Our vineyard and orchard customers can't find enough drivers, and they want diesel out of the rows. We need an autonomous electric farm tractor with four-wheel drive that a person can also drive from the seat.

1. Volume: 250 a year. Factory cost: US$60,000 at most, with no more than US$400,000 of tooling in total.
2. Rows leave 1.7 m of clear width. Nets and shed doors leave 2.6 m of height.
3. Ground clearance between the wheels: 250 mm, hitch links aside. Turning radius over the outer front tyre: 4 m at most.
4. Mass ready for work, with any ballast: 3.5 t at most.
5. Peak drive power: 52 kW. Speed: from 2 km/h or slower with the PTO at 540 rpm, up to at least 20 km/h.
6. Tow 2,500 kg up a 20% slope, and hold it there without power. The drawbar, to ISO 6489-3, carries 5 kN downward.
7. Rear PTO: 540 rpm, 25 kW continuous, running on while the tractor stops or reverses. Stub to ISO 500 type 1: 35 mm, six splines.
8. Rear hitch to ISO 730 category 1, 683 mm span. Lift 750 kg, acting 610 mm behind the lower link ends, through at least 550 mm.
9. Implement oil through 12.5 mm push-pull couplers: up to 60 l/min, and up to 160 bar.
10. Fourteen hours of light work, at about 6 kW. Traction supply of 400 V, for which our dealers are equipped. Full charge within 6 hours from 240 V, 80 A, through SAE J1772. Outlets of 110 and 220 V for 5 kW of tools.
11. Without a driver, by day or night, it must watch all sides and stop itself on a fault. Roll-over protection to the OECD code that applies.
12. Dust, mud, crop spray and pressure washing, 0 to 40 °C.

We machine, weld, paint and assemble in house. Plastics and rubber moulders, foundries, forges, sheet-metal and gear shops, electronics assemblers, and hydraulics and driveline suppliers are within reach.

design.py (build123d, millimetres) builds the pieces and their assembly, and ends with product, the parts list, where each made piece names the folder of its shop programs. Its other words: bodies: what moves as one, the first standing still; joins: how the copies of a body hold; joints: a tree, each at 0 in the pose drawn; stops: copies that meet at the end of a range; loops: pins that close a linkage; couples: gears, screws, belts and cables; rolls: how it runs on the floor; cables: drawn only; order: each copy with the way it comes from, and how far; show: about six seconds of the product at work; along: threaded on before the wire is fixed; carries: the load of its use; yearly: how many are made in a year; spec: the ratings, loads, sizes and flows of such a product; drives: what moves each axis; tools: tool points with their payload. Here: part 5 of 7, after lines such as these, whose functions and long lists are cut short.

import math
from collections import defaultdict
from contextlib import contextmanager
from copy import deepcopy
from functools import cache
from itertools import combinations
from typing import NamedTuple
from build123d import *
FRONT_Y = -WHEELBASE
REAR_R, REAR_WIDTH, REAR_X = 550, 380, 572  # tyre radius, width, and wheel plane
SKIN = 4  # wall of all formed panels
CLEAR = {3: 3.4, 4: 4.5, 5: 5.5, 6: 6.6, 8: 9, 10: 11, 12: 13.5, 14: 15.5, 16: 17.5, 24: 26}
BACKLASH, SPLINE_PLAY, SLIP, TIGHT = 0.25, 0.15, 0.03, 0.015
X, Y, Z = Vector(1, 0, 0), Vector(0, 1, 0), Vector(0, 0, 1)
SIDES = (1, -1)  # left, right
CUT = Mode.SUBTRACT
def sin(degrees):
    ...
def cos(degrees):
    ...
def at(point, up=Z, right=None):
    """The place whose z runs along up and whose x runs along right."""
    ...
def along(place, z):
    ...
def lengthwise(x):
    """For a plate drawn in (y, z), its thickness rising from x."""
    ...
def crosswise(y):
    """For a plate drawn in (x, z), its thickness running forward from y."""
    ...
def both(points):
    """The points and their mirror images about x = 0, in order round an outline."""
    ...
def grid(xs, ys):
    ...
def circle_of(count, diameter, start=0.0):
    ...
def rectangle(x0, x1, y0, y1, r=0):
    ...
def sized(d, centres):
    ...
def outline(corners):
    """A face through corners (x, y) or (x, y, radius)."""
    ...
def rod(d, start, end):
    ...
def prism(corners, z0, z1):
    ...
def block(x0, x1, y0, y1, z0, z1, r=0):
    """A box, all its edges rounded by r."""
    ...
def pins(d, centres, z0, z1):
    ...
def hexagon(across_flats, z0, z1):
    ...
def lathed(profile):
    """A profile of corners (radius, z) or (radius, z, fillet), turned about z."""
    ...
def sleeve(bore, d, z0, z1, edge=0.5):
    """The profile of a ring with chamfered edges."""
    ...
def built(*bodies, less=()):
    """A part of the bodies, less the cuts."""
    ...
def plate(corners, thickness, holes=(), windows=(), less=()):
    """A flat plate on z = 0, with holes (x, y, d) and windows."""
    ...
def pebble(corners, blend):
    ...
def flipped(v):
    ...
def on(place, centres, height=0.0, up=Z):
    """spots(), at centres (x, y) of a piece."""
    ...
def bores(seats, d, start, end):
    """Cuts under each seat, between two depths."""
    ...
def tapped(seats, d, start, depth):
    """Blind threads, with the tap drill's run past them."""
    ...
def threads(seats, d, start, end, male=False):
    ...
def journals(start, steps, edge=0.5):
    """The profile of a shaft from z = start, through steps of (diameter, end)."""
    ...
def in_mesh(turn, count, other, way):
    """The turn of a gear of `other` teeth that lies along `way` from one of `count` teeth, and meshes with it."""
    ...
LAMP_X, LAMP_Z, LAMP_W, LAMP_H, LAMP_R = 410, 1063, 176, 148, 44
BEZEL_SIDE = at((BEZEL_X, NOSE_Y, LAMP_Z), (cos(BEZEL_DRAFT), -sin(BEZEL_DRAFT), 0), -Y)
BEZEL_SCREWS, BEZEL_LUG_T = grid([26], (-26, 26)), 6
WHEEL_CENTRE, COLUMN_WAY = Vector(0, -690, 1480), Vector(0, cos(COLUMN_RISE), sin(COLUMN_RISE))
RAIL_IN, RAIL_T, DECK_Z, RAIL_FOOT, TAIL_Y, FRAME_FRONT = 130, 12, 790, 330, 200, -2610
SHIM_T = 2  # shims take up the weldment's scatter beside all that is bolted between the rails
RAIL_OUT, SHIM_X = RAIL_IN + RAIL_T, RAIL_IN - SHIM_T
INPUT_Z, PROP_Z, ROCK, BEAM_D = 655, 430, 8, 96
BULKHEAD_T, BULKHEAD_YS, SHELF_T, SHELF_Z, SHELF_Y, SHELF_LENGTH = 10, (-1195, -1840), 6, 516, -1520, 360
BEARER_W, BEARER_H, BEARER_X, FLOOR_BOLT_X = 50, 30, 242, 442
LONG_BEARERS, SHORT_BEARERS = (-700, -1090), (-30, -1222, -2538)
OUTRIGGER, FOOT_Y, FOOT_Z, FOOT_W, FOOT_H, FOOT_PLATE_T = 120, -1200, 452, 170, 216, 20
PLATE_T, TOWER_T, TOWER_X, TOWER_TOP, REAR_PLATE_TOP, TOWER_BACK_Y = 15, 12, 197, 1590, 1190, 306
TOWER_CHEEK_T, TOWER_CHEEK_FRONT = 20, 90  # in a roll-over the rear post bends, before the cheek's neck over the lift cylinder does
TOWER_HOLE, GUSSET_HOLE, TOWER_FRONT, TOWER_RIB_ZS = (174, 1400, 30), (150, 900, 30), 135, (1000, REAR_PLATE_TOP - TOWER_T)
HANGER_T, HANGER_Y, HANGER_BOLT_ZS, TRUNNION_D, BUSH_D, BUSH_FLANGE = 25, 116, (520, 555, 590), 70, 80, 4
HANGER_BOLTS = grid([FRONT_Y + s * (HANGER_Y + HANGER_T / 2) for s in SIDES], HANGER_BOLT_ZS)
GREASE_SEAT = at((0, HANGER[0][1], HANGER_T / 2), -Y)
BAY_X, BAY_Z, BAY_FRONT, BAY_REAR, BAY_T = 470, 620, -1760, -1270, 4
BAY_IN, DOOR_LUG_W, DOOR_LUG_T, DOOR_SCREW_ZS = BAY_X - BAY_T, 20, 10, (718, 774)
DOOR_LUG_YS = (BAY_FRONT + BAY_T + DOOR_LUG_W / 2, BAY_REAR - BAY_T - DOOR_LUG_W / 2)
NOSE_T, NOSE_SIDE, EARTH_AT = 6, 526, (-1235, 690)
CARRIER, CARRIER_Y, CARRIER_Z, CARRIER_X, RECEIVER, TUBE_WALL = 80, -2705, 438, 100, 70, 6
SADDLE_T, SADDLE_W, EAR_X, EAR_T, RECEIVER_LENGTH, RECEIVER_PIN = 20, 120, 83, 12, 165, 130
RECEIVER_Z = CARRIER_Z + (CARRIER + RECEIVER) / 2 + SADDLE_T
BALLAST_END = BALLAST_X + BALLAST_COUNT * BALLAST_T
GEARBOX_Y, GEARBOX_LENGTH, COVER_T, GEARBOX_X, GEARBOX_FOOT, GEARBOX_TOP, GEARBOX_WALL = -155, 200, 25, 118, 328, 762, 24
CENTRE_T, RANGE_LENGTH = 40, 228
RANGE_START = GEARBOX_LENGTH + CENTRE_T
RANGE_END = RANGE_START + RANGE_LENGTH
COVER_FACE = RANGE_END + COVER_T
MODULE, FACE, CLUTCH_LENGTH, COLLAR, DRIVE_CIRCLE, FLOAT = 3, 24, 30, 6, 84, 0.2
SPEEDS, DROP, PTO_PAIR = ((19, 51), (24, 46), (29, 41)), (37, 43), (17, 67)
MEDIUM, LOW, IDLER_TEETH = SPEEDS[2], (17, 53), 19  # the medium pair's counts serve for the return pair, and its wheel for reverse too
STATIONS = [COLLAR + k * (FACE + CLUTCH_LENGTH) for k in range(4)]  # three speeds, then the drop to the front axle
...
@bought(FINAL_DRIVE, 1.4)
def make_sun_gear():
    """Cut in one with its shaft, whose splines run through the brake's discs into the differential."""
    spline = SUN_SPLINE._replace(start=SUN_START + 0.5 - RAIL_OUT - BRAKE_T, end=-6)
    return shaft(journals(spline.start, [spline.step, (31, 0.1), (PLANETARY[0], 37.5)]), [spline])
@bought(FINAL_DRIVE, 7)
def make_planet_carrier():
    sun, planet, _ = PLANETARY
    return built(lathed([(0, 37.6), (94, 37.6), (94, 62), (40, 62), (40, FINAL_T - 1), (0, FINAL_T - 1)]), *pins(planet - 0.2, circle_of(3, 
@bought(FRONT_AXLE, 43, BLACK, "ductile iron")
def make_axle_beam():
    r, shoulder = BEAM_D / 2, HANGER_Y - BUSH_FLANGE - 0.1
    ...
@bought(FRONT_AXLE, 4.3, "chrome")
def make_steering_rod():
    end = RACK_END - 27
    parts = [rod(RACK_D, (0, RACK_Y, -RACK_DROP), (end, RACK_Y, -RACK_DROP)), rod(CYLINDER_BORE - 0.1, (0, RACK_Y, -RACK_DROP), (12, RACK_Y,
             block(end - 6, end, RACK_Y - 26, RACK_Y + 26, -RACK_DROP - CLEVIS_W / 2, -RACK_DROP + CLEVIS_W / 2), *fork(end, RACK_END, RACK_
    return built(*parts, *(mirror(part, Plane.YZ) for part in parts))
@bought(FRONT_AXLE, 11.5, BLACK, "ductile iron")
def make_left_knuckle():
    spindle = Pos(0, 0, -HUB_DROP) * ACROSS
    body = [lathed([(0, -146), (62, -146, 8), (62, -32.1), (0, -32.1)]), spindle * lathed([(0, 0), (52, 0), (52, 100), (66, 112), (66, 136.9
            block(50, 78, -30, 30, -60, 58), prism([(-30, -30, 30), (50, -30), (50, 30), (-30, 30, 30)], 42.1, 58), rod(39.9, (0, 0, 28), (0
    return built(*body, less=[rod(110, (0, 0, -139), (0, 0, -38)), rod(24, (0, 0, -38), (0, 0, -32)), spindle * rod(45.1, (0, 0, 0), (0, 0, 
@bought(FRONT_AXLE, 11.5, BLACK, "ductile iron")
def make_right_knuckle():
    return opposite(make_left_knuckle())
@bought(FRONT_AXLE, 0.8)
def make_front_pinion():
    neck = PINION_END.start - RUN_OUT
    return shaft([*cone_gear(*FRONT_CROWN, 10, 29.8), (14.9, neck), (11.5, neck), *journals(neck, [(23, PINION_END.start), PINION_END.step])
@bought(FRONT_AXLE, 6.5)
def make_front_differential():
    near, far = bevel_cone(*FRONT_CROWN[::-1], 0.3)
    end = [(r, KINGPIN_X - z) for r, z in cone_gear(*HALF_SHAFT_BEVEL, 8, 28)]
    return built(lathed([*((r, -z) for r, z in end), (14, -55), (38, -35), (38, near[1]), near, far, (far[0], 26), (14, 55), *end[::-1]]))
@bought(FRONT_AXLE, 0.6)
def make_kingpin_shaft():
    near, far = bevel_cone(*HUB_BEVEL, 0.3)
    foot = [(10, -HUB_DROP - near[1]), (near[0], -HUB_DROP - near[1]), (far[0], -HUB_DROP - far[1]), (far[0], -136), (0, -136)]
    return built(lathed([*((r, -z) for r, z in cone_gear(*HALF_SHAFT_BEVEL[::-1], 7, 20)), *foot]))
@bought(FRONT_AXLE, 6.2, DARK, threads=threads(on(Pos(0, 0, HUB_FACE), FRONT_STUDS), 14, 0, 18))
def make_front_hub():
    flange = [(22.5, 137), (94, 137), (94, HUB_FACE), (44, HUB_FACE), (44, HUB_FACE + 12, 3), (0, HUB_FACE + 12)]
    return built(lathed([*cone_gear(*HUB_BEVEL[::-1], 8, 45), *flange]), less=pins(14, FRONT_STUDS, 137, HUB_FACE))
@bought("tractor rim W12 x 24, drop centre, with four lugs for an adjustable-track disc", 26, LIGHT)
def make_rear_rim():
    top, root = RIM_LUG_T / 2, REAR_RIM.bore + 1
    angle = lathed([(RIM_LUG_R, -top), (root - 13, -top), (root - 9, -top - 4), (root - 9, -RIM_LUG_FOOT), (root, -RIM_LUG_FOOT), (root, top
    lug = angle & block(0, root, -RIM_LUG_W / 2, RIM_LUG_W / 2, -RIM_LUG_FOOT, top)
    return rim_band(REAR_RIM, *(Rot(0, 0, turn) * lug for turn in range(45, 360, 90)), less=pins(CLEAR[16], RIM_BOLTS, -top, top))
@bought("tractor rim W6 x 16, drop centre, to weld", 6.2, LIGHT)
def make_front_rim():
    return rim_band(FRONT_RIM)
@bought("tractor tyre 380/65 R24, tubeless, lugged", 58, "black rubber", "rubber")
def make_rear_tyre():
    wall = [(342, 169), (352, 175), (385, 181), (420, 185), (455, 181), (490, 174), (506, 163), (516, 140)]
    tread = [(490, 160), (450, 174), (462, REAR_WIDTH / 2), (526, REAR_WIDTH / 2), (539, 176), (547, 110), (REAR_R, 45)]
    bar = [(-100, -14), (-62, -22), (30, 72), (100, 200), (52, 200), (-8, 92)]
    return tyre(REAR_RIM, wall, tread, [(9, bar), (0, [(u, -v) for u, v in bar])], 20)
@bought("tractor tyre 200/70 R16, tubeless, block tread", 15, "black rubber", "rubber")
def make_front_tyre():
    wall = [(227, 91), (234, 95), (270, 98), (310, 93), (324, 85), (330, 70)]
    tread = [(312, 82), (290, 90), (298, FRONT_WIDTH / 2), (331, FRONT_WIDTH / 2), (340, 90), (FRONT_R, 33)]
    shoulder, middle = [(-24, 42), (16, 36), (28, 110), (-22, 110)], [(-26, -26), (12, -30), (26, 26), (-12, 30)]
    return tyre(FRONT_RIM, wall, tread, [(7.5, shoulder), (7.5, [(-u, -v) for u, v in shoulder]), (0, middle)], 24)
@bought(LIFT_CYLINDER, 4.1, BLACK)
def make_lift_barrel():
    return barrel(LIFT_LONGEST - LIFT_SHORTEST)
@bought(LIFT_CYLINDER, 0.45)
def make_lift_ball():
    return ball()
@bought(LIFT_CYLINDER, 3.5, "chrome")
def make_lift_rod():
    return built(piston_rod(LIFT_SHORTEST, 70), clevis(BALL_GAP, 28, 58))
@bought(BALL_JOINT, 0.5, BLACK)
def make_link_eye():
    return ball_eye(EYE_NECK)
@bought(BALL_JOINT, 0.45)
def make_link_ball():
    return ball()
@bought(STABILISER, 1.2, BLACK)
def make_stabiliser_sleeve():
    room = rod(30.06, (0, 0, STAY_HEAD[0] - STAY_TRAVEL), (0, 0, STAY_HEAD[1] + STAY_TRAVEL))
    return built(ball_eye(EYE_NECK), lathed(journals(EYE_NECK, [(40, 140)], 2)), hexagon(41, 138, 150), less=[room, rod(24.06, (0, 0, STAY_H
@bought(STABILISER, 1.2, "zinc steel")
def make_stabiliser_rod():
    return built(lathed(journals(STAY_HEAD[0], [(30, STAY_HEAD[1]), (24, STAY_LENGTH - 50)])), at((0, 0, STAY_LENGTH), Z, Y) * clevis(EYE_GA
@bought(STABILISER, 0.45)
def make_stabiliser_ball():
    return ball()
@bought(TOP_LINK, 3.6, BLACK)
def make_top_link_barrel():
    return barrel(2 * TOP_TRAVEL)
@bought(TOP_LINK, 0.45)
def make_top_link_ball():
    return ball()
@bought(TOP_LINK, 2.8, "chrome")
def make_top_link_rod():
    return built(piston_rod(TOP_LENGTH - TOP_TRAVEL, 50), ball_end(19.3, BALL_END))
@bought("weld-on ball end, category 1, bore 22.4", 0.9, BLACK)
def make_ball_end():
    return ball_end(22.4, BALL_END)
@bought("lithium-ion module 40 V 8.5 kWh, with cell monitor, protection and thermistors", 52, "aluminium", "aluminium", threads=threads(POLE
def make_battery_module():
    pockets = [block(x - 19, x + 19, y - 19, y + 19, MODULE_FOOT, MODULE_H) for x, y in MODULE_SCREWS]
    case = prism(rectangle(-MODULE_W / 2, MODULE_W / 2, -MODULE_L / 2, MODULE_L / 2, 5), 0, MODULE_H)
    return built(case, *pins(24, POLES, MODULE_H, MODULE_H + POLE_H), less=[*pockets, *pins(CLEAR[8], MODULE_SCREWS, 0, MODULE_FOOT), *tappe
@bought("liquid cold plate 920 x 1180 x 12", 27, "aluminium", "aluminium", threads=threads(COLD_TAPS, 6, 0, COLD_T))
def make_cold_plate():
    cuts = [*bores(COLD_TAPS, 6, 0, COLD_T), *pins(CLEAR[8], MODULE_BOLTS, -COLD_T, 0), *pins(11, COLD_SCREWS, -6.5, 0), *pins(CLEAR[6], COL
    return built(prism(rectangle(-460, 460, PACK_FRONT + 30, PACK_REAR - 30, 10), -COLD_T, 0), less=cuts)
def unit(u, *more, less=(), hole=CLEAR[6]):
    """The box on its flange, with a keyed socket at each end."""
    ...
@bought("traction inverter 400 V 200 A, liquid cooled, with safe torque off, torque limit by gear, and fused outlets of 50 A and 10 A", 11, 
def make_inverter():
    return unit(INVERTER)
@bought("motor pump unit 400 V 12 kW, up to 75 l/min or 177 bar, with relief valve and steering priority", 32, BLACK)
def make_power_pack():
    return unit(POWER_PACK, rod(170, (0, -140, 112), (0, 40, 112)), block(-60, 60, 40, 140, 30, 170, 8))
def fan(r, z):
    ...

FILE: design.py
def air_ways(r, z0, z1):
    """The gaps between a core's tubes, within a circle."""
    return [block(-half, half, y - 7, y + 7, z0, z1) for y in range(-80, 81, 20) if abs(y) + 12 < r and (half := round(math.sqrt(r**2 - (abs(y) + 7) ** 2)))]


@bought("oil cooler 3 kW with bypass and guarded fan 12 V 80 W", 5, BLACK, "aluminium")
def make_oil_cooler():
    """It stands off the rail: air comes in all round its back, and leaves through the side wall's slots."""
    return unit(OIL_COOLER, *fan(100, OIL_COOLER.h), less=air_ways(90, 0, OIL_COOLER.h))


@bought("battery chiller 400 V, 1.5 kW of cooling, with heater, coolant pump, header tank and two guarded fans", 13, BLACK, "aluminium")
def make_chiller():
    """Air comes in through the condenser in its open face, and two fans blow it down, under the tractor."""
    wells = [at((-CHILLER.w / 2, s * 62, 68), -X) for s in SIDES]
    ways = [*air_ways(105, 100, CHILLER.h), block(-100, 104, -110, 110, 60, 100), *bores(wells, 96, 0, 60)]
    return unit(CHILLER, *(well * part for well in wells for part in fan(56, 0)), less=ways)


@bought("shift valve block 12 V: seven proportional and three switching clutch valves, parking release, two proportional brake valves and two shuttle valves, with 20 bar pump, strainer and accumulator", 9, DARK, "aluminium")
def make_shift_block():
    return unit(SHIFT_BLOCK, rod(56, (-90, 22, 72), (40, 22, 72)), *pins(22, grid(range(-78, 79, 26), [-32]), 60, 96))


@bought("weld-on filler neck with breather cap, strainer and dipstick", 0.3, "zinc steel")
def make_filler_neck():
    return built(lathed([(0, 0), (30, 0), (30, 7), (34, 7), (34, FLOOR_TOP - TANK_TOP - TANK_T, 2), (0, FLOOR_TOP - TANK_TOP - TANK_T)]), less=[rod(50, (0, 0, 0), (0, 0, 12))])


@bought("weld-on hose stub 25", 0.057)
def make_hose_stub():
    return built(lathed(sleeve(TANK_PORT, 33, 0, 20)))


@bought("weld-on suction elbow 25", 0.5)
def make_suction_elbow():
    return built(lathed(journals(0, [(48, 72)], 2)), less=[rod(TANK_PORT, (0, 0, 0), (0, 0, 62)), rod(TANK_PORT, (0, 0, 48), (30, 0, 48))])


@bought("weld-on drain boss with plug M16", 0.12)
def make_drain_boss():
    return built(lathed(journals(0, [(36, 10)], 1)), hexagon(22, 10, 17))


@bought("liquid-cooled on-board charger 240 V 80 A, on the CAN bus, with wake output, fuses and a fused 400 V outlet", 16, "aluminium", "aluminium")
def make_charger():
    return unit(CHARGER, *(port * lathed(journals(0, [(24, 5), (17, 16)])) for port in CHARGER_PORTS))


@bought("DC converter 400 V to 12 V 150 A, with fuse box and main relay", 4, "aluminium", "aluminium")
def make_converter():
    return unit(CONVERTER)


@bought("export inverter 110 V and 220 V 5.6 kW, with breakers and earth-leakage trip", 12, "aluminium", "aluminium")
def make_export_inverter():
    return unit(EXPORTER)


@bought("sealed lead battery 12 V 33 Ah in its steel tray, with terminal fuse 200 A", 11, "black plastic", threads=threads(on(Location(), SMALL_BATTERY.holes, UNIT_FOOT), 6, 0, UNIT_FOOT))
def make_service_battery():
    """Its tray is tapped for screws from under the bay, so that it slides out through the door."""
    return unit(SMALL_BATTERY, hole=6)


@bought("contactor 450 V 250 A, 12 V coil", 0.6, "black plastic", "PA6")
def make_contactor():
    return unit(CONTACTOR)


@bought("main fuse 500 V 250 A in its holder", 0.7, "orange plastic", "PA6")
def make_main_fuse():
    return unit(FUSE)


@bought("fuse box 500 V, branches of 63 A and 25 A, both poles", 0.6, "orange plastic", "PA6")
def make_branch_fuses():
    return unit(BRANCH_FUSES)


@bought("precharge relay with resistor 47 ohm", 0.3, "black plastic", "PA6")
def make_precharge_unit():
    return unit(PRECHARGE)


@bought("battery management unit 12 V with insulation monitor", 0.6, "black plastic", "PA6")
def make_battery_monitor():
    return unit(MONITOR)


@bought("radiator with header tank, manifold and guarded fan 12 V 120 W", 4, BLACK, "aluminium")
def make_radiator():
    return unit(RADIATOR, *fan(115, RADIATOR.h), less=air_ways(93, 0, RADIATOR.h))


@bought("coolant pump 12 V 80 W", 1.2, "black plastic", "PA6")
def make_coolant_pump():
    return unit(COOLANT_PUMP)


@bought("vision computer 12 V 250 W, six AI modules", 9, "aluminium", "aluminium")
def make_computer():
    return unit(COMPUTER)


@bought("cellular, Wi-Fi and radio link unit 12 V 15 W", 0.9, "aluminium", "aluminium")
def make_radio():
    return unit(RADIO)


@bought("satellite antenna on its mast", 0.5, "white plastic", "ASA")
def make_antenna():
    return unit(ANTENNA, lathed([(0, 10), (14, 10), (14, 160), (48, 166), (48, 180, 4), (24, 198, 20), (0, 198)]))


@bought("valve bank 12 V on the CAN bus: a proportional section for each lift cylinder, the top link, and four pairs of 12.5 mm push-pull couplers", 19, DARK, "aluminium")
def make_valve_bank():
    couplers = [Pos(x, y) * lathed(journals(60, [(24, 84), (34, 118), (28, 126)], 2)) for x, y in grid((-105, -35, 35, 105), (-45, 10))]
    return unit(VALVE_BANK, *couplers, *pins(38, grid((-105, -35, 35, 105), [60]), 60, 112))


@bought("junction box 12 V 80 A, sealed, with a fuse for each lead and relays on the CAN bus", 0.6, "black plastic", "PA6")
def make_junction_box():
    return unit(JUNCTION)


@bought("return filter 10 micron, 100 l/min", 2, DARK)
def make_oil_filter():
    return unit(FILTER, rod(66, (-130, 0, 58), (40, 0, 58)))


# ---------------------------------------------------------------- bought: driver's station

STEERING_UNIT = "hydrostatic steering unit 70 cm3 with column and automatic steering valves"
COLUMN_END = (WHEEL_CENTRE - STEERING_SEAT).length - 45


def pedal(*more):
    return unit(PEDAL, lengthwise(-32) * prism([(45, 18), (52, 30, 4), (-46, 128, 4), (-56, 118, 4), (10, 45), (10, 18)], 0, 64), *more)


@bought("pedal with two-channel sensor 5 V", 1, BLACK)
def make_pedal():
    return pedal()


@bought("brake pedal 4:1 with master cylinder 19 mm for mineral oil, reservoir and two-channel sensor 5 V", 1.6, BLACK)
def make_brake_pedal():
    return pedal(rod(32, MASTER_PORT, MASTER_PORT + Y * 80), Pos(0, -44) * lathed(journals(MASTER_PORT.Z, [(26, 56), (36, 78)], 2)))


@bought("parking brake lever with two-pole switch 12 V", 1.6, BLACK)
def make_hand_lever():
    return unit(HAND_LEVER, lathed([(0, 60), (14, 60), (14, 240), (24, 252, 6), (27, 300, 10), (16, 314, 6), (0, 314)]))


@bought("suspension seat with belt and seat switch", 27, "black rubber", "foam")
def make_seat():
    bellows = [block(-100 - 6 * (k % 2), 100 + 6 * (k % 2), -165, 165, 6 + 14 * k, 20 + 14 * k) for k in range(7)]
    back = at((0, 175, 165), (0, sin(12), cos(12)))
    bolsters = [back * block(s * 195 - 40, s * 195 + 40, -85, 30, 60, 400, 32) for s in SIDES]
    arms = [block(s * 245 - 28, s * 245 + 28, -120, 230, 335, 385, 20) for s in SIDES]
    return built(block(-145, 145, -170, 170, 0, 6), *bellows, block(-238, 238, -255, 200, 100, 210, 42), back * pebble([(x, y, z) for x, z in both([(225, 0), (225, 435), (150, 545)]) for y in (-45, 50)], 40), *bolsters, *arms, less=pins(CLEAR[10], SEAT_BOLTS, 0, 6))


@bought(STEERING_UNIT, 7, BLACK)
def make_steering_column():
    column = lathed([(0, -58), (45, -58), (45, 0), (40, 0), (40, 30), (22, 45), (22, COLUMN_END - 6), (0, COLUMN_END - 6)])
    return built(column, prism(rectangle(-76, 76, -50, 50, 10), 0, 10), less=[*pins(CLEAR[8], STEERING_SCREWS, 0, 10), rod(24.06, (0, 0, 19.9), (0, 0, COLUMN_END))])


@bought(STEERING_UNIT, 1.3, threads=threads([Pos(0, 0, COLUMN_END + 24)], 8, 0, 20))
def make_steering_shaft():
    return built(rod(24, (0, 0, 20), (0, 0, COLUMN_END)), hexagon(19, COLUMN_END, COLUMN_END + 24), less=tapped([Pos(0, 0, COLUMN_END + 24)], 8, 0, 20))


@bought("steering wheel 356 mm with spinner knob", 1.6, "black rubber", "PP")
def make_steering_wheel():
    r = WHEEL_D / 2 - 15
    spokes = [rod(20, (0.15 * x, 0.15 * y, 15), (x, y, 45)) for x, y in circle_of(3, 2 * r, -90)]
    knob = Pos(r * cos(140), r * sin(140)) * lathed([(0, 45), (9, 45), (9, 68), (21, 76), (24, 84), (21, 95), (12, 100), (0, 100)])
    return built(lathed([(r + x, 45 + z) for x, z in circle_of(12, 31, 15)]), lathed([(0, 0), (34, 0), (45, 35), (40, 40), (0, 40)]), *spokes, knob, less=[hexagon(19.1, 0, 25), rod(CLEAR[8], (0, 0, 0), (0, 0, 40)), rod(20, (0, 0, 30), (0, 0, 40))])


@bought("touchscreen 13 inch 12 V 25 W with keypad, VESA 75", 2.6, "black plastic", "PC", threads=threads(on(Location(), VESA_75, up=-Z), 4, 0, 9))
def make_screen():
    keys = pins(14, grid(range(-120, 121, 40), [-90]), 40, 47)
    return built(block(-165, 165, -108, 108, 14, 45, 10), prism(rectangle(-105, 105, -75, 75, 14), 0, 16), *keys, less=[block(-148, 148, -72, 94, 43.5, 46), *tapped(on(Location(), VESA_75, up=-Z), 4, 0, 9)])


SCREEN_MOUNT = f"double ball mount, {MOUNT_BALL} mm rubber balls, with clamp knob and VESA 75 plate"


def mount_ball(base):
    with BuildPart() as part:
        add([base, lathed([(0, MOUNT_T), (MOUNT_NECK / 2 + 6, MOUNT_T), (MOUNT_NECK / 2, MOUNT_T + 8), (MOUNT_NECK / 2, MOUNT_REACH), (0, MOUNT_REACH)])])
        with Locations((0, 0, MOUNT_REACH)):
            Sphere(MOUNT_BALL / 2)
    return part.part


@bought(SCREEN_MOUNT, 0.12, BLACK, "aluminium")
def make_mount_base():
    return mount_ball(plate(rectangle(-35, 35, -20, 20, 14), MOUNT_T, sized(CLEAR[5], MOUNT_SCREWS)))


@bought(SCREEN_MOUNT, 0.2, BLACK, "aluminium")
def make_mount_head():
    return mount_ball(plate(rectangle(-47, 47, -47, 47, 10), MOUNT_T, sized(CLEAR[4], VESA_75)))


@bought(SCREEN_MOUNT, 0.4, BLACK, "aluminium")
def make_mount_arm():
    """Two shells along z, which the knob draws together along x."""
    length, gap = ARM_WAY.length, MOUNT_NECK / 2 + 3
    with BuildPart() as part:
        add(lathed([(0, -12), (18, -12), (25, -2), (25, 16), (21, 30), (21, length - 30), (25, length - 16), (25, length + 2), (18, length + 12), (0, length + 12)]))
        add(block(-gap, gap, -30, 30, -20, length + 20), mode=CUT)
        with Locations((0, 0, 0), (0, 0, length)):
            Sphere(MOUNT_BALL / 2 + SLIP, mode=CUT)
        add(at((0, 0, length / 2), X) * built(lathed([(0, -24), (7, -24), (7, 20), (11, 20), (11, 44), (0, 44)]), prism(rectangle(-26, 26, -5, 5, 4), 28, 46)))
    return part.part


def fitted(name, kg, f, finish="black plastic"):
    return bought(name, kg, finish, "PC", threads=threads(on(Location(), f.holes, up=-Z), 5, 0, 6))


def fitting(f, *more, radius=8, less=(), depth=None):
    case = prism(rectangle(-f.w / 2, f.w / 2, -f.h / 2, f.h / 2, radius), 0, depth or f.depth)
    return built(case.chamfer(1, None, case.edges().group_by(Axis.Z)[-1]), *more, less=[*bores(on(Location(), f.holes, up=-Z), 5, 0, 7), *less])


def lenses(f, d, centres):
    return [Pos(x, y) * lathed([(0, f.depth - 1), (d / 2, f.depth - 1), (d / 2, f.depth + 1), (d / 4, f.depth + 1 + d / 10), (0, f.depth + 1 + d / 10)]) for x, y in centres]


@fitted("LED work lamp 12 V 20 W", 0.3, WORK_LAMP, "white plastic")
def make_work_lamp():
    return fitting(WORK_LAMP, *lenses(WORK_LAMP, 24, grid((-14, 14), (-13, 13))))


@fitted("flush LED work lamp 12 V 20 W", 0.15, POD_LAMP, "white plastic")
def make_pod_lamp():
    return fitting(POD_LAMP, *lenses(POD_LAMP, 26, grid((-15, 15), (-17, 17))), radius=12)


@fitted("stereo depth and colour camera 12 V 6 W", 0.5, DEPTH_CAMERA)
def make_depth_camera():
    return fitting(DEPTH_CAMERA, *pins(22, CAMERA_EYES, 1 - SKIN, 0), radius=16)


@fitted("camera 12 V 2 W, coaxial link", 0.12, CAMERA)
def make_camera():
    return fitting(CAMERA, *lenses(CAMERA, 22, [(0, 0)]))


@fitted("LED signal lamp bar 12 V 8 W", 0.25, SIGNAL_STRIP, "#5b7d92 plastic")
def make_signal_strip():
    return fitting(SIGNAL_STRIP, *lenses(SIGNAL_STRIP, 18, grid(range(-126, 127, 28), [0])), radius=12)


@fitted("LED dome lamp 12 V 3 W", 0.05, DOME_LAMP)
def make_dome_lamp():
    return fitting(DOME_LAMP, *lenses(DOME_LAMP, 26, [(0, 0)]))


@fitted("LED side lamp strip 12 V 4 W", 0.1, SIDE_STRIP, "#3d5fc4 plastic")
def make_side_strip():
    return fitting(SIDE_STRIP)


@fitted("LED nose lamp bar 12 V 6 W", 0.1, NOSE_LIGHT, "#8d98a3 plastic")
def make_nose_light():
    return fitting(NOSE_LIGHT, radius=6)


@fitted("ultrasonic range sensor 12 V", 0.05, NOSE_SENSOR)
def make_nose_sensor():
    return fitting(NOSE_SENSOR, *lenses(NOSE_SENSOR, 28, [(0, 0)]), radius=18)


@fitted("LED tail and turn lamp 12 V 6 W", 0.5, TAIL_LAMP, "red plastic")
def make_tail_lamp():
    return fitting(TAIL_LAMP, radius=14)


@bought("joystick with CAN output 12 V and bent grip, on a metal flange for four M6", 0.9, "black plastic", "aluminium")
def make_joystick():
    """Its head leans forward, along -x."""
    half, neck, knee = JOYSTICK.w / 2, Vector(0, 0, 100), Vector(-14, 0, 205)
    boot = lathed([(0, 10), (34, 10), (34, 26), (28, 36), (33, 46), (26, 56), (31, 66), (24, 76), (30, 86), (30, 98), (18, 112), (0, 112)])
    head = pebble(both([(19, 6, 180), (19, -32, 180), (42, -8, 246), (42, -84, 232), (36, -20, 276), (36, -82, 276)]), 18).rotate(Axis.Z, -90)
    keys = pins(14, grid([-54], (-11, 11)), 266, 278)
    return built(prism(rectangle(-half, half, -half, half, 14), 0, JOYSTICK.depth), boot, rod(32, neck, knee), head, *keys, less=pins(CLEAR[6], JOYSTICK_SCREWS, 0, JOYSTICK.depth))


@fitted("emergency stop button, two channels, 12 V", 0.15, STOP_BUTTON, "red plastic")
def make_stop_button():
    return fitting(STOP_BUTTON, lathed([(0, 7), (12, 7), (12, 18), (22, 20), (22, 28), (15, 33), (0, 34)]))


@fitted("key switch 12 V, two poles", 0.1, KEY_SWITCH)
def make_key_switch():
    return fitting(KEY_SWITCH, rod(20, (0, 0, 7), (0, 0, 14)), block(-12, 12, -3, 3, 12, 34))


@fitted("PTO switch 12 V", 0.1, PTO_KNOB, "yellow plastic")
def make_pto_knob():
    return fitting(PTO_KNOB, lathed([(0, 7), (9, 7), (9, 44), (21, 50), (21, 64), (15, 70), (0, 70)]))


@fitted("parking brake push-pull button 12 V", 0.08, PARKING_BUTTON, "yellow plastic")
def make_parking_button():
    return fitting(PARKING_BUTTON, lathed([(0, 7), (9, 7), (9, 12), (22, 14), (22, 20), (18, 23), (0, 23)]), radius=20)


@fitted("hitch lever with position sensor 5 V", 0.3, HITCH_LEVER)
def make_hitch_lever():
    lean = Vector(0, sin(22), cos(22))
    return fitting(HITCH_LEVER, lathed([(0, 7), (27, 7), (22, 24), (12, 40), (0, 40)]), rod(14, (0, 0, 14), lean * 90), at(lean * 85, lean) * lathed([(0, 0), (14, 0), (18, 60), (12, 70), (0, 70)]))


@bought("cast aluminium bridge handle 260 mm, 3 kN, for M8 screws from above", 0.45, BLACK, "aluminium")
def make_console_handle():
    bow = crosswise(12) * prism(outline(rectangle(-104, 104, -70, 78, 62)).cut(outline(rectangle(-84, 84, -70, 58, 44)), outline(rectangle(-110, 110, -80, 0))).faces()[0], 0, 24)
    pads = [prism(rectangle(*sorted((s * 84, s * (HANDLE_LENGTH / 2 + 3))), -19, 19, 10), 0, HANDLE_FOOT) for s in SIDES]
    return built(bow, *pads, less=pins(CLEAR[8], HANDLE_SCREWS, 0, HANDLE_FOOT))


@fitted("charge inlet SAE J1772, 240 V 80 A, with cap", 0.5, CHARGE_INLET)
def make_charge_inlet():
    return fitting(CHARGE_INLET, *lenses(CHARGE_INLET, 56, [(0, 0)]))


@fitted("outlet 110 V or 220 V 30 A, with cap", 0.2, OUTLET)
def make_outlet():
    return fitting(OUTLET, *lenses(OUTLET, 46, [(0, 0)]))


@fitted("burst disc 60 mm with breather membrane and seal, opens at 0.05 bar", 0.12, PACK_VENT)
def make_pack_vent():
    slots = [block(-26, 26, y - 3, y + 3, 8, PACK_VENT.depth) for y in (-18, -6, 6, 18)]
    return fitting(PACK_VENT, radius=30, less=[rod(PACK_VENT.port, (0, 0, 0), (0, 0, 6)), rod(PACK_VENT.port, (0, 0, 7), (0, 0, 12)), *slots])


@fitted("manual service disconnect 600 V with mid-pack fuse 250 A, seal and interlock", 0.9, SERVICE_PLUG, "orange plastic")
def make_service_plug():
    return fitting(SERVICE_PLUG, block(-42, 42, -22, 22, 20, 44, 4), block(-30, 30, -5, 5, 40, 56, 3))


HEADLAMP, LAMP_DEPTH, LAMP_RIM, LENS_T = f"LED headlamp {LAMP_W} x {LAMP_H}, 12 V 40 W", 92, 6, 10


def lamp_face(inset):
    return rectangle(inset - LAMP_W / 2, LAMP_W / 2 - inset, inset - LAMP_H / 2, LAMP_H / 2 - inset, LAMP_R - inset)


@bought(HEADLAMP, 1.1, "black plastic", "PC", threads=threads(on(Location(), LAMP_SCREWS, up=-Z), 6, 0, 14))
def make_headlamp():
    body = [prism(lamp_face(22), 0, 50), prism(lamp_face(0), 50, LAMP_DEPTH)]
    return built(*body, less=[prism(lamp_face(LAMP_RIM), LAMP_DEPTH - LENS_T, LAMP_DEPTH), *tapped(on(Location(), LAMP_SCREWS, up=-Z), 6, 0, 14)])


@bought(HEADLAMP, 0.2, "white plastic", "PC")
def make_headlamp_lens():
    pane = prism(lamp_face(LAMP_RIM), LAMP_DEPTH - LENS_T, LAMP_DEPTH + 2)
    projector = lathed([(0, LAMP_DEPTH), (62, LAMP_DEPTH), (58, LAMP_DEPTH + 5), (52, LAMP_DEPTH + 5), (50, LAMP_DEPTH + 3), (28, LAMP_DEPTH + 8), (0, LAMP_DEPTH + 9)])
    return built(pane.chamfer(2, None, pane.edges().group_by(Axis.Z)[-1]), projector)


# ---------------------------------------------------------------- putting it together
# Nuts have nylon inserts; screws in tapped metal, and the axles' lock nuts, are set with thread locker.

PLACES, BODIES, JOINS, STEPS = defaultdict(list), defaultdict(list, frame=[]), [], [[]]


def numbers(vector):
    return [round(v, 5) + 0.0 for v in Vector(vector)]


def add_copies(name, places, body):
    copies = [f"{name}-{len(PLACES[name]) + k + 1}" for k in range(len(places))]
    PLACES[name] += places
    BODIES[body] += copies
    return copies


def step(copies, way, travel, **more):
    STEPS[-1].append({"put": copies, "from": numbers(Vector(way).normalized()), "travel": travel, **more} if STEPS[-1] else {"put": copies})


def put(name, places, way=None, travel=120, body="frame", to=(), how="weld", singly=False):
    """Fits copies of a piece, each from `way` or along its own z, and joins each to the copies `to`."""
    places = places if isinstance(places, list) else [places]
    copies, batches = add_copies(name, places, body), defaultdict(list)
    for copy, place in zip(copies, places):
        batches[(copy if singly else None, *numbers(Plane(place).z_dir if way is None else way))].append(copy)
    for (_, *direction), batch in batches.items():
        step(batch, direction, travel)
    JOINS.extend([copy, other, how] for copy in copies for other in to)
    return copies


def put_unit(parts, way=Z, travel=120, path=None, **more):
    """A bought unit: (name, place, body) for each of its parts."""
    copies = [add_copies(name, [place], body)[0] for name, place, body in parts]
    STEPS[-1].append({"put": copies, "path": path}) if path else step(copies, way, travel, **more)
    return copies


@contextmanager
def aside(group):
    STEPS.append([])
    yield
    steps = STEPS.pop()
    STEPS[0].append({"group": group, "steps": steps})


def bring(groups, way=Z, travel=120, path=None):
    copies = [f"@{group}" for group in groups]
    STEPS[-1].append({"put": copies, "path": path}) if path else step(copies, way, travel)


def by_path(name, places, body, path):
    """Fits copies one by one; path(place) gives the moves from a copy's place outward."""
    for copy, place in zip(add_copies(name, places, body), places):
        STEPS[-1].append({"put": [copy], "path": [numbers(move) for move in path(Plane(place))]})

def screws(kind, d, length, seats, body="frame", then=None):
    name = f"{kind} M{d}x{length}"
    PIECES[name] = {"bought": f"{SCREW_NORMS[kind]} M{d}x{length}", "finish": "blackened steel" if kind == "Button screw" else "zinc steel"}
    if then:
        by_path(name, seats, body, lambda seat: [seat.z_dir * (length + 2), *then(seat)])
    else:
        put(name, seats, travel=length + 2, body=body)


def nuts(d, seats, body="frame", travel=None, then=None):
    PIECES[f"Nut M{d}"] = {"bought": f"ISO7040 M{d}", "finish": "zinc steel"}
    if then:
        by_path(f"Nut M{d}", seats, body, lambda seat: [seat.z_dir * (2 * d), *then(seat)])
    else:
        put(f"Nut M{d}", seats, travel=travel or 2 * d, body=body)


def behind(seats, grip):
    return [seat * at((0, 0, -grip), -Z) for seat in seats]


def bolted(d, length, seats, grip, body="frame", then=None, nut_then=None):
    screws("Hex bolt", d, length, seats, body, then)
    nuts(d, behind(seats, grip), body, then=nut_then)


def bearing(number, place, way, inner, outer="frame", travel=120):
    norm = "{} {} ({} x {} x {})".format(BEARING_KINDS.get(number, "cylindrical roller bearing NUP"), number, *BEARINGS[number])
    PIECES.update({f"{ring} ring {number}": {"bought": norm, "finish": "steel", "material": "steel"} for ring in ("Inner", "Outer")})
    return put_unit([(f"Inner ring {number}", place, inner), (f"Outer ring {number}", place, outer)], way, travel)


def seal(sizes, place, way, housing):
    name = "Seal {}x{}x{}".format(*sizes)
    PIECES[name] = {"bought": "lip seal NBR " + name.split()[1], "finish": "black rubber", "material": "rubber NBR"}
    put(name, place, way, 60, to=housing, how="press")


def press(a, b):
    JOINS.append([a, b, "press"])


def units(*entries, sheet=0, then=None):
    """Into tapped plate, or with nuts under sheet of that thickness."""
    for name, u in entries:
        put(name, u.places, travel=60)
        screws("Cap screw", 6, 20 if sheet else 16, feet(u), then=then)
        if sheet:
            nuts(6, behind(feet(u), UNIT_FOOT + sheet))


def grommets(d, seats, to):
    PIECES[f"Grommet {d}"] = {"bought": f"push-in grommet for a {d} hole", "finish": "black rubber", "material": "rubber EPDM"}
    put(f"Grommet {d}", seats, travel=16, to=to, how="press")


def fit(name, f, side=None, wall=SKIN, then=None):
    places = [p for p in f.places if side is None or p.position.X * side > 0]
    put(name, places, travel=30)
    screws("Button screw", 5, 2 + 2 * wall, [seat for p in places for seat in on(p, f.holes, -wall, -Z)], then=then)


def standoffs(name, seats, to, below=SKIN):
    put(name, [seat * Pos(0, 0, -below) for seat in seats], travel=30, to=to)


def stays(name, seats, to):
    put(name, [along(seat, -SKIN) * crosswise(0) for seat in seats], Z if seats[0].position.Z > PACK_TOP else -Y, 30, to=to)


def sided(s, place):
    """A left-hand seat, or its mirror image."""
    return place if s > 0 else mirrored(place)


def on_either_side(place, thickness):
    """A flat plate's place on the left, and turned over on the right."""
    return [place, mirrored(along(place, thickness)) * Rot(180, 0, 0)]


def beside(s, x, thickness):
    """lengthwise(), for a plate that lies between x and x + thickness on side s."""
    return lengthwise(x if s > 0 else -x - thickness)


def pinned(centre, way, body, name="Clevis pin", grip=CLEVIS_W):
    """A pin through a fork, its head toward `way`."""
    head = at(Vector(centre) + way * (grip / 2), -way)
    put(name, head, way, grip + 30, body)
    nuts(20, [head * Pos(0, 0, grip + 0.3)], body, 26)


def lugs(centre, to):
    for x in (BALL_GAP / 2, -FORK_W / 2):
        put("Lug", at(centre + X * x, X, Y), Y, 40, to=to)


def toward(s, point):
    """A left-hand point, or its mirror image."""
    return point if s > 0 else flipped(point)


HANDS = {1: "left", -1: "right"}


def hand(s, piece):
    return f"{HANDS[s].capitalize()} {piece}"


def build_frame():
    """All seams are MAG fillet welds; cut edges are deburred."""
    left = put("Rail", beside(1, RAIL_IN, RAIL_T))
    inner = put("Bulkhead", [crosswise(y) for y in BULKHEAD_YS], -X, 40, to=left) + put("Shelf", Pos(0, SHELF_Y, SHELF_Z), -X, 40, to=left)
    inner += put("Drawbar plate", Pos(0, DRAWBAR_BOLTS[0], RAIL_FOOT), -X, 40, to=left)
    rails = left + put("Rail", beside(-1, RAIL_IN, RAIL_T), -X, 40, to=inner)
    front = put("Front plate", crosswise(FRAME_FRONT), -Y, to=rails)
    nose = put("Nose plate", crosswise(FRAME_FRONT), -Y, to=rails)
    rear = put("Rear plate", crosswise(TAIL_Y + PLATE_T), Y, to=rails)
    put("Drawbar plate", Pos(0, DRAWBAR_BOLTS[1], RAIL_FOOT), Y, to=rear)
    brackets = put("Ballast bracket", [Pos(0, CARRIER_Y, CARRIER_Z) * beside(s, CARRIER_X, PLATE_T) for s in SIDES], -Y, to=front)
    carrier = put("Carrier tube", at((-BALLAST_END, CARRIER_Y, CARRIER_Z), X), X, 2 * BALLAST_END, to=brackets)
    saddle = put("Receiver saddle", Pos(0, FRAME_FRONT - PLATE_T, CARRIER_Z + CARRIER / 2), -Y, 200, to=front + carrier)
    put("Receiver", at((0, FRAME_FRONT - PLATE_T, RECEIVER_Z), -Y), -Y, 200, to=front + saddle)
    put("Receiver ear", [Pos(0, FRAME_FRONT - PLATE_T, RECEIVER_Z) * beside(s, EAR_X, EAR_T) for s in SIDES], -Y, 200, to=front)
    put("Tow plate", Pos(0, FRAME_FRONT - PLATE_T, 335), -Z, to=front + brackets)
    put("Bumper bow", Location(), -Y, to=nose)
    stays("Insert stay", pairs(INSERT_SEATS[:1]), nose)
    for name, (seat, _) in zip(("Upper bumper stay", "Lower bumper stay"), BUMPER_STAYS):
        stays(name, pairs([seat]), nose)
    put("Bezel lug", on_either_side(along(BEZEL_SIDE, -SKIN - BEZEL_LUG_T), BEZEL_LUG_T), -Y, 30, to=nose)
    standoffs("Middle standoff", feet(OIL_COOLER), left, UNIT_FOOT)
    put("Top link rest", lengthwise(-TOWER_T / 2), Y, to=rear)
    put("Pto shield", crosswise(SHIELD_Y), Y, to=rear)
    lugs(TOP_PIVOT, rear)
    cheeks = put("Tower cheek", [beside(s, TOWER_X, TOWER_CHEEK_T) for s in SIDES], Z, 300, to=rear)
    put("Tower plate", crosswise(TOWER_BACK_Y), Y, to=cheeks)
    for s, rail in zip(SIDES, rails):
        out = X * s
        for name, ys in (("Long bearer", LONG_BEARERS), ("Short bearer", SHORT_BEARERS)):
            put(name, [at((s * RAIL_OUT, y, DECK_Z - BEARER_H / 2), out, Y * s) for y in ys], to=[rail])
        outrigger = put("Outrigger", at((s * RAIL_OUT, FOOT_Y, FOOT_Z), out), to=[rail])
        put("Foot plate", at((-s * (POST_INSIDE + FOOT_PLATE_T), FOOT_Y, FOOT_Z), out), to=outrigger)
        bay = put("Side bay", at((0, 0, BAY_Z + (s < 0) * BAY_T), Z * s, out), out, to=[rail])
        for y, lug_y in zip((BAY_FRONT, BAY_REAR - BAY_T), DOOR_LUG_YS):
            bay_end = put("Bay end", at((0, y + (s > 0) * BAY_T, 0), -Y * s, out), Z, 200, to=[*bay, rail])
            put("Door lug", beside(s, BAY_IN - DOOR_LUG_T, DOOR_LUG_T) * Pos(lug_y, 0), out, to=bay_end)
        bracket = put("Cheek bracket", beside(s, NOSE_SIDE - 10, 10), out, to=nose)
        standoffs("Short standoff", [sided(s, seat) for seat in CHEEK_SEATS], bracket)
        bracket = put("Hitch bracket", at((0, LINK_PIVOT.Y - LUG_REACH - (s < 0) * BRACKET_T, 0), -Y * s, out), out, to=[rail])
        put("Hitch gusset", at((s * RAIL_OUT, LINK_PIVOT.Y - LUG_REACH - BRACKET_T, BRACKET_FOOT + 8 + (s < 0) * PLATE_T), Z * s, out), -Z, to=[rail, *bracket])
        for centre, base in ((LINK_PIVOT, bracket), (STAY_ANCHOR, bracket), (LIFT_TOP, rear)):
            lugs(toward(s, centre), base)
        gusset = put("Tower gusset", beside(s, RAIL_IN, RAIL_T), Z, 450, to=[rail, *rear])
        put("Tower rib", [at((s * RAIL_OUT, 0, z + (s < 0) * TOWER_T), Z * s, out) for z in TOWER_RIB_ZS], -Y, to=[*gusset, *rear, cheeks[s < 0]])
    put("Drawbar", Pos(0, 0, DRAWBAR_Z), -Z)
    screws("Hex bolt", 16, 40, on(Pos(0, 0, RAIL_FOOT + PLATE_T), [(0, y) for y in DRAWBAR_BOLTS]), then=lambda seat: [Y * 600 if seat.origin.Y > TAIL_Y else Z * 600])


def line(height):
    return at((0, GEARBOX_Y, height), -Y, Z)


SPEED_BODIES, RANGE_BODIES = ("output shaft", "second gear", "third gear"), ("medium gear", "low gear", "reverse gear")
MOTOR_PLACE, IDLER_LINE = crosswise(GEARBOX_Y - COVER_FACE) * Pos(0, INPUT_Z), line(INPUT_Z) * Pos(IDLER_AT)
IDLER_TURN = in_mesh(0, LOW[0], IDLER_TEETH, IDLER_AT)
REVERSE_TURN = in_mesh(IDLER_TURN, IDLER_TEETH, MEDIUM[1], Vector(REAR_R - INPUT_Z, 0) - IDLER_AT)


def gear_clutch(kind, place, body, free, turn=0, way=-Y):
    put_unit([(f"{kind} clutch drum", place, body), (f"{kind} clutch hub", place * Rot(0, 0, turn), free), (f"{kind} clutch collar", place, "frame")], way, 220)


def free_gears(kind, place, body, *stations):
    """Each (name, z, its body, its turn) runs on needles, with its clutch in front. One that is of the shaft's body is engaged."""
    for name, z, free, turn in stations:
        put("Gear sleeve", along(place, z), travel=220, body=body)
        put("Needle cage", along(place, z + (FACE - NEEDLES[2]) / 2), travel=220, body=free)
        put(name, along(place * Rot(0, 0, turn), z + FLOAT / 2), travel=220, body=free)
        gear_clutch(kind, along(place, z + FACE), body, free, turn)


def plate_clutch(name, place, body):
    put_unit([(f"{name} clutch drum", place, body), (f"{name} clutch hub", place, body), (f"{name} clutch collar", place, "frame")], -Y)


def feed_pipes(length, seats):
    name = f"Feed pipe {length}"
    PIECES[name] = {"bought": f"oil pipe {FEED_D} x 2 x {length} with screw-in swivel head M14, set with thread sealant", "finish": "zinc steel", "material": "steel", "threads": threads([Location()], 14, 0, 20, male=True)}
    return put(name, seats, travel=length + 2)


def build_speeds():
    with aside("input"):
        place, body = line(INPUT_Z), "input shaft"
        shaft, = put("Input shaft", place, body=body)
        press(bearing("207", along(place, -17), Y, body)[0], shaft)
        for name, z in zip(("Second pinion", "Third pinion"), STATIONS[1:]):
            put(name, along(place, z), travel=220, body=body)
        press(bearing("208", along(place, GEARBOX_LENGTH), -Y, body)[0], shaft)
    with aside("output"):
        place, body = line(REAR_R), "output shaft"
        shaft, = put("Output shaft", place, body=body)
        press(bearing("209", along(place, -19), Y, body)[0], shaft)
        put("Pinion shim", along(place, -19 - MESH_SHIM_T), Y, body=body)
        put("Bevel pinion", at((0, 0, REAR_R), -Y, Z), Y, body=body, to=[shaft], how="press")
        free_gears("Speed", place, body, *zip(("First gear", "Second gear", "Third gear"), STATIONS, SPEED_BODIES, (180 / wheel * (pinion % 2 == 0) for pinion, wheel in SPEEDS)))
        put("Drop pinion", along(place, STATIONS[3]), body=body)
        press(bearing("207", along(place, GEARBOX_LENGTH), -Y, body)[0], shaft)
    with aside("drop"):
        place, body = line(PROP_Z), "drop shaft"
        shaft, = put("Drop shaft", place, body=body)
        press(bearing("206", along(place, -16), Y, body)[0], shaft)
        put("Drop gear", along(place, STATIONS[3]), body=body)
        press(bearing("206", along(place, GEARBOX_LENGTH), -Y, body)[0], shaft)
    with aside("gear set"):
        for group, way in (("output", Z), ("input", Z), ("drop", -Z)):
            bring([group], way)


def build_ranges():
    with aside("motor shaft"):
        place, body = line(INPUT_Z), "input shaft"
        shaft, = put("Motor shaft", place, body=body)
        gear_clutch("Range", along(place, RETURN_Z + FACE), body, body, way=Y)
        press(bearing("206", along(place, RANGE_END), -Y, body)[0], shaft)
    with aside("countershaft"):
        place, body = line(REAR_R), "countershaft"
        shaft, = put("Countershaft", place, body=body)
        press(bearing("207", along(place, RANGE_START - 17), Y, body)[0], shaft)
        free_gears("Range", place, body, *zip(("Third gear", "Low gear", "Third gear"), (MEDIUM_Z, LOW_Z, REVERSE_Z), RANGE_BODIES, (0, 0, REVERSE_TURN)))
        put("Thrust ring", along(place, COUNTER_SPLINE.end), body=body)
        press(bearing("207", along(place, RANGE_END), -Y, body)[0], shaft)
    with aside("front shaft"):
        place, body = line(PROP_Z), "drop shaft"
        shaft, = put("Front shaft", place, body=body)
        press(bearing("206", along(place, RANGE_END), -Y, body)[0], shaft)
    cover_place = crosswise(GEARBOX_Y - RANGE_END)
    with aside("idler gear"):
        put("Idler gear", along(IDLER_LINE * Rot(0, 0, IDLER_TURN), REVERSE_Z + FLOAT / 2), body="idler")
        put("Idler cage", along(IDLER_LINE, REVERSE_Z + (FACE - IDLER_NEEDLES[2]) / 2), body="idler")
    with aside("idler"):
        put("Idler bracket", cover_place * Pos(*IDLER_HOLE))
        bring(["idler gear"], X)
        pin = put("Idler pin", IDLER_LINE)
    with aside("range set"):
        for group in ("countershaft", "motor shaft"):
            bring([group])
        bring(["idler"], path=[[0, -FACE - 2, 0], [-150, 0, 0]])
        put("Gearbox cover", cover_place, to=pin, how="press")
        screws("Cap screw", 10, 30, [cover_place * along(seat, -SUNK_HEAD[1]) for seat in IDLER_HEADS])  # set with thread sealant
        bring(["front shaft"], Y)


def doweled(name, place, length):
    frame = put(name, place)
    for height, way in ((-15, Y), (length - 15, -Y)):
        put("Dowel", on(place, GEARBOX_DOWELS, height), way, 40, to=frame, how="press")


def build_transaxle():
    """Joint faces, here and along the rear axles, are bare and closed with anaerobic flange sealant."""
    stub, upper = PTO_AXES
    with aside("cartridge"):
        cartridge = put("Pto cartridge", stub)
        rings = [bearing("207", along(stub, PTO_BEARINGS[0]), -Y, "pto")[0]]
        put("Pto spacer", stub, body="pto")
        rings += bearing("207", along(stub, PTO_BEARINGS[1]), Y, "pto")[:1]
        seal((42, 72, 10), along(stub, PTO_NOSE_Y - 12), Y, cartridge)
        put("Pto stub", stub, Y, 150, "pto", rings, "press")
    with aside("pto shaft"):
        pto_shaft, = put("Pto shaft", upper, body="input shaft")
        press(bearing("205", along(upper, 141), Y, "input shaft")[0], pto_shaft)
    build_speeds()
    build_ranges()
    back, middle, front = (crosswise(y) for y in (HOUSING_REAR, HOUSING_FRONT, GEARBOX_Y - RANGE_END))
    with aside("gearbox case"):
        doweled("Gearbox frame", crosswise(GEARBOX_Y), GEARBOX_LENGTH)
        put("Middle plate", middle, Y)
        screws("Cap screw", 10, 30, on(middle, GEARBOX_SCREWS, SUNK_HEAD[1], -Z))
    with aside("range case"):
        doweled("Range frame", crosswise(GEARBOX_Y - RANGE_START), RANGE_LENGTH)
    with aside("transaxle"):
        housing = put("Centre housing", Pos(0, 0, REAR_R))
        put("Dowel", on(middle, HOUSING_DOWELS, -15), travel=40, to=housing, how="press")
        bring(["cartridge"], Y)
        screws("Cap screw", 8, 25, on(stub, CARTRIDGE_SCREWS, HOUSING_REAR + CARTRIDGE_FLANGE))
        by_path("Pto gear", [along(stub, PTO_GEAR_Y)], "pto", lambda place: [Y * -40, Z * -UNDER_WEB, Y * -260])
        put("End washer", along(stub, PTO_GEAR_Y - 4), -Y, 300, "pto")
        screws("Cap screw", 10, 20, on(stub, [(0, 0)], PTO_GEAR_Y - 4, -Z), "pto")
        bring(["pto shaft"], Y, 300)
        put("Bearing cap", upper)
        screws("Cap screw", 6, 20, on(upper, CAP_SCREWS, 168))
        press(bearing("6006", along(upper, WEB_BEARING), -Y, "input shaft")[0], pto_shaft)
        differential, _ = put_unit([("Differential", at((0, 0, REAR_R), -X), "differential"), ("Lock collar", at((LOCK_X, 0, REAR_R), X, Z), "frame")], path=[[0, 0, -UNDER_WEB], [0, -260, 0]])
        for s in SIDES:
            place = at((s * DIFF_X, 0, REAR_R), X * s)
            press(bearing("32010", place, X * s, "differential")[0], differential)
            put("Carrier shim", along(place, CARRIER_FLOOR - DIFF_X))
            put("Differential carrier", place)
            screws("Cap screw", 8, 20, on(place, CARRIER_SCREWS, CARRIER_LENGTH - CARRIER_SUNK[1]))  # set with thread sealant
        put("Speed sensor", Pos(SPEED_SENSOR_AT))
        plate_clutch("Pto", along(upper, PTO_CLUTCH_Y), "input shaft")
        bring(["gearbox case"], -Y)
        screws("Cap screw", 10, 45, on(middle, HOUSING_SCREWS, COVER_T))
        bring(["gear set"], -Y, 320)
        put("Centre plate", crosswise(GEARBOX_Y - GEARBOX_LENGTH))
        put("Pto quill", line(INPUT_Z), travel=340, body="input shaft")
        put("Return gear", line(INPUT_Z) * at((0, 0, RETURN_Z + FACE - FLOAT), -Z), -Y, body="input shaft")
        put("Pilot cage", along(line(INPUT_Z), PILOT_Z), body="input shaft")
        plate_clutch("Front", along(line(PROP_Z), FRONT_CLUTCH_Z), "drop shaft")
        bring(["range case"], -Y)
        bring(["range set"], -Y, 320)
        put("Gearbox stud", on(front, GEARBOX_SCREWS, COVER_T - 1), travel=GEARBOX_STUD + 2)
        nuts(10, on(front, GEARBOX_SCREWS, COVER_T - SUNK_NUT[1]))
        put("Oil plug", on(front, OIL_PLUGS, COVER_T), travel=20)
        put("Breather", on(back, [BREATHER_AT], up=-Z), travel=20)
        seal((30, 47, 7), along(line(PROP_Z), RANGE_END + 18), -Y, ["Gearbox cover-1"])
        collars = ["Lock collar-1", "Pto clutch collar-1", *(f"{name}-{k + 1}" for name in ("Speed clutch collar", "Range clutch collar") for k in range(len(PLACES[name]))), "Front clutch collar-1"]
        for collar, (x, y, top, height) in zip(collars, HOUSING_FEEDS + SPEED_FEEDS + RANGE_FEEDS):
            press(*feed_pipes(top - height - FEED_SEAT, at((x, y, top), Z, -X if x > 0 else X)), collar)
        feed_pipes(40, [at((x, HOUSING_REAR, z), Y, Z) for x, z in BATH_PORTS])
        put_unit([("Motor stator", MOTOR_PLACE, "frame"), ("Motor rotor", along(line(INPUT_Z), COVER_FACE), "input shaft")], -Y)
        screws("Cap screw", 10, 25, on(MOTOR_PLACE, MOTOR_SCREWS, 14))
    bring(["transaxle"], path=[[0, -130, 0], [0, 0, 900]])
    put("Axle shim", [beside(s, SHIM_X, SHIM_T) * Pos(0, REAR_R) for s in SIDES], Z, 800)
    shimmed(MOUNT_BOLTS)


def shimmed(bolts):
    """Through both rails, into a plate that stands between them."""
    put("Bolt shim", [beside(s, SHIM_X, SHIM_T) * Pos(*middle) for s in SIDES for middle in bolts[1::3]], Z, 320)
    screws("Hex bolt", 12, 35, pairs(along_x(RAIL_OUT, bolts)))


def build_rear_axle(s):
    out, wheel = X * s, f"rear {HANDS[s]} wheel"

    def station(x):
        return at((s * x, 0, REAR_R), out)

    trumpet, brake, final = station(TRUMPET_X), station(RAIL_OUT), station(RAIL_OUT + BRAKE_T)
    with aside(f"{HANDS[s]} trumpet"):
        housing = put("Trumpet", trumpet)
        rings = bearing("212", along(trumpet, INNER_BEARING), -out, wheel)[:1]
        put("Axle spacer", trumpet, travel=170, body=wheel)
        rings += bearing("212", along(trumpet, OUTER_BEARING), out, wheel)[:1]
        seal((70, 110, 13), along(trumpet, TRUMPET_LENGTH - 15), out, housing)
        put("Axle shaft", trumpet, out, 260, wheel, rings, "press")
        put("Lock nut", trumpet * at((0, 0, INNER_BEARING), -Z), body=wheel)
    with aside(f"{HANDS[s]} brake"):
        put_unit([("Brake housing", brake, "frame"), ("Brake discs", brake, "differential")], out)
        put("Axle seal", along(brake, BRAKE_NOSE + 4.5), -out, 20)
    with aside(f"{HANDS[s]} final drive"):
        ring = put_unit([("Ring gear", final, "frame"), ("Sun gear", final, "differential"), ("Planet carrier", final, wheel)], out)[:1]
        for height, way in ((-15, -out), (FINAL_T - 15, out)):
            put("Dowel", on(final, AXLE_DOWELS, height), way, 40, to=ring, how="press")
    for group, travel in (("brake", 120), ("final drive", 220), ("trumpet", 120)):
        bring([f"{HANDS[s]} {group}"], out, travel)
    screws("Cap screw", 12, 160, on(trumpet, AXLE_SCREWS, TRUMPET_FLANGE), then=lambda seat: [out * 15, Vector(0, seat.origin.Y, max(seat.origin.Z - REAR_R, -10)) * 3])  # grade 12.9


AXLE = Vector(0, FRONT_Y, PROP_Z)
KINGPINS, RACK_PINS, ARM_PINS = ({s: AXLE + Vector(s * x, y, z) for s in SIDES} for x, y, z in ((KINGPIN_X, 0, 0), (RACK_END, RACK_Y, -RACK_DROP), (KINGPIN_X, -ARM, -RACK_DROP)))


def build_front_axle():
    rear, front = at((0, PROP_REAR, PROP_Z), -Y, -Z), at((0, PROP_FRONT, PROP_Z), Y, -Z)
    with aside("propeller shaft"):
        tube = put("Propeller tube", along(rear, YOKE_LENGTH), body="drop shaft")
        for place, way in ((rear, Y), (front, -Y)):
            put("Universal joint", place, way, 40, "drop shaft", tube)
    bring(["propeller shaft"], path=[[0, -55, 0], [0, 0, -200]])
    for s in SIDES:
        with aside(f"hanger {s + 2}"):
            place = at(AXLE + Y * (s * HANGER_Y), Y * s, X * -s)
            put("Pivot bush", place, -Y * s, 40, to=put("Axle hanger", place), how="press")
            put("Grease nipple", place * GREASE_SEAT, travel=10)
        with aside(body := f"{HANDS[s]} tie rod"):
            place = at((RACK_PINS[s] + ARM_PINS[s]) / 2 - Z * (s * EYE_T / 2), Z * s, ARM_PINS[s] - RACK_PINS[s])
            put("Steering bush", on(place, TIE_EYES), travel=30, body=body, to=put("Tie rod", place, body=body), how="press")
            put("Grease nipple", [place * seat for seat in TIE_NIPPLES], travel=10, body=body)
    with aside("front axle"):
        parts = [("Axle beam", Pos(AXLE), "front axle"), ("Steering rod", Pos(AXLE), "steering rod"), ("Front pinion", at(AXLE, Y, Z), "drop shaft"), ("Front differential", at(AXLE, X), "front differential")]
        for s in SIDES:
            parts += [(hand(s, "knuckle"), Pos(KINGPINS[s]), f"{HANDS[s]} knuckle"), ("Kingpin shaft", Pos(KINGPINS[s]), f"{HANDS[s]} kingpin shaft"), ("Front hub", at(KINGPINS[s] - Z * HUB_DROP, X * s), f"front {HANDS[s]} wheel")]
        put_unit(parts, Z)
        for s in SIDES:
            bring([f"{HANDS[s]} tie rod"], -Y, 100)
            for centre, body in ((RACK_PINS[s], "steering rod"), (ARM_PINS[s], f"{HANDS[s]} knuckle")):
                head = Pos(centre - Z * (CLEVIS_W / 2))
                put("Steering pin", head, -Z, CLEVIS_W + 30, body)
                nuts(TIE_NUT, [along(head, CLEVIS_W)], body, 26)
            bring([f"hanger {s + 2}"], Y * s)
    bring(["front axle"], path=[[0, -50, 0], [0, 0, -450]])
    screws("Set screw", 8, 12, [place * YOKE_SCREW for place in (rear, front)], "drop shaft", lambda seat: [Z * -120])
    shimmed(HANGER_BOLTS)


LINK_WAY, LIFT_PIN, STAY_WAY = Vector(0, cos(LINK_RISE), sin(LINK_RISE)), lift_pin(LINK_RISE), (STAY_PIN - STAY_ANCHOR).normalized()
LINK_UP, LIFT_WAY, LINK_END = X.cross(LINK_WAY), (LIFT_PIN - LIFT_TOP).normalized(), LINK_PIVOT + X * LINK_SPREAD + LINK_WAY * LINK_LENGTH
LIFT_BACK = X.cross(LIFT_WAY).normalized()


def build_hitch():
    for s, side in HANDS.items():
        pivot, anchor, top, eye, stay, lift_way, stay_way = (toward(s, v) for v in (LINK_PIVOT, STAY_ANCHOR, LIFT_TOP, LIFT_PIN, STAY_PIN, LIFT_WAY, STAY_WAY))
        out, body, pin = X * s, f"{side} link", f"{side} pivot"
        bar_way, bar_out = LINK_WAY * cos(LINK_SPLAY) + out * sin(LINK_SPLAY), out * cos(LINK_SPLAY) - LINK_WAY * sin(LINK_SPLAY)
        with aside(body):
            link = put("Lower link", at(pivot + bar_way * EYE_NECK, bar_way, bar_out), body=body)
            put("Ball end", at(toward(s, LINK_END), LINK_WAY), body=body, to=link)
            put("Stabiliser lug", at(stay - LINK_UP * (EYE_T / 2), LINK_UP, bar_out), bar_out, body=body, to=link)
            for place, seated, holder in ((at(pivot, bar_way), at(pivot, LINK_WAY), pin), (at(eye, -LINK_UP), at(eye, lift_way), f"{side} rod")):
                socket, _ = put_unit([("Link eye", place, body), ("Link ball", seated, holder)], -Plane(place).z_dir)
                JOINS.append([socket, *link, "weld"])
            put_unit([("Stabiliser sleeve", at(anchor, stay_way), f"{side} stabiliser"), ("Stabiliser rod", at(anchor, stay_way), f"{side} stabiliser rod"), ("Stabiliser ball", at(anchor, LINK_WAY), pin)], out)
            pinned(stay, LINK_UP, f"{side} stabiliser rod")
        bring([body], LINK_WAY, 160)
        pinned((pivot + anchor) / 2, out, pin, "Pivot pin", PIVOT_GRIP)
        put_unit([("Lift barrel", at(top, lift_way), f"{side} barrel"), ("Lift rod", at(eye, lift_way), f"{side} rod"), ("Lift ball", at(top, -Z), f"{side} barrel pin")], Y, 200,
                 turn={"at": numbers(top), "axis": [1, 0, 0], "angle": 8})
        pinned(top, out, f"{side} barrel pin", "Hitch pin", FORK_W)
        pinned(eye, lift_way.cross(LIFT_BACK) * s, f"{side} rod", "Hitch pin", FORK_W)
    put_unit([("Top link barrel", at(TOP_PIVOT, TOP_WAY), "top link"), ("Top link rod", at(TOP_PIVOT + TOP_WAY * TOP_LENGTH, TOP_WAY), "top link rod"), ("Top link ball", at(TOP_PIVOT, TOP_WAY), "frame")], X.cross(TOP_WAY) + Y)
    pinned(TOP_PIVOT, X, "frame", "Hitch pin", FORK_W)

def build_tank():
    with aside("oil tank"):
        back = put("Tank back", lengthwise(RAIL_OUT))
        wrap = put("Tank wrap", TANK_PLACE, to=back)
        end = put("Tank end", crosswise(STEP_Y + TANK_Y), Y, to=back + wrap)
        wall = put("Tank side", lengthwise(TANK_OUT - TANK_T), to=wrap + end)
        top = put("Tank top", Pos(0, 0, TANK_TOP), to=back + wrap + end + wall)
        put("Filler neck", Pos(*FILLER_AT, TANK_TOP + TANK_T), to=top)
        for seat, sheet in zip(TANK_STUBS, (end, wrap)):
            put("Hose stub", seat, to=sheet)
        put("Drain boss", DRAIN_SEAT, to=wrap)
        put("Suction elbow", at((RAIL_OUT, *SUCTION_HOLE[:2]), -X, -Y), to=back)
        standoffs("Short standoff", RISER_SEATS, wall, STEP.thickness)
    bring(["oil tank"], X, 450)
    screws("Hex bolt", 10, 16, along_x(TANK_IN, TANK_BOLTS))
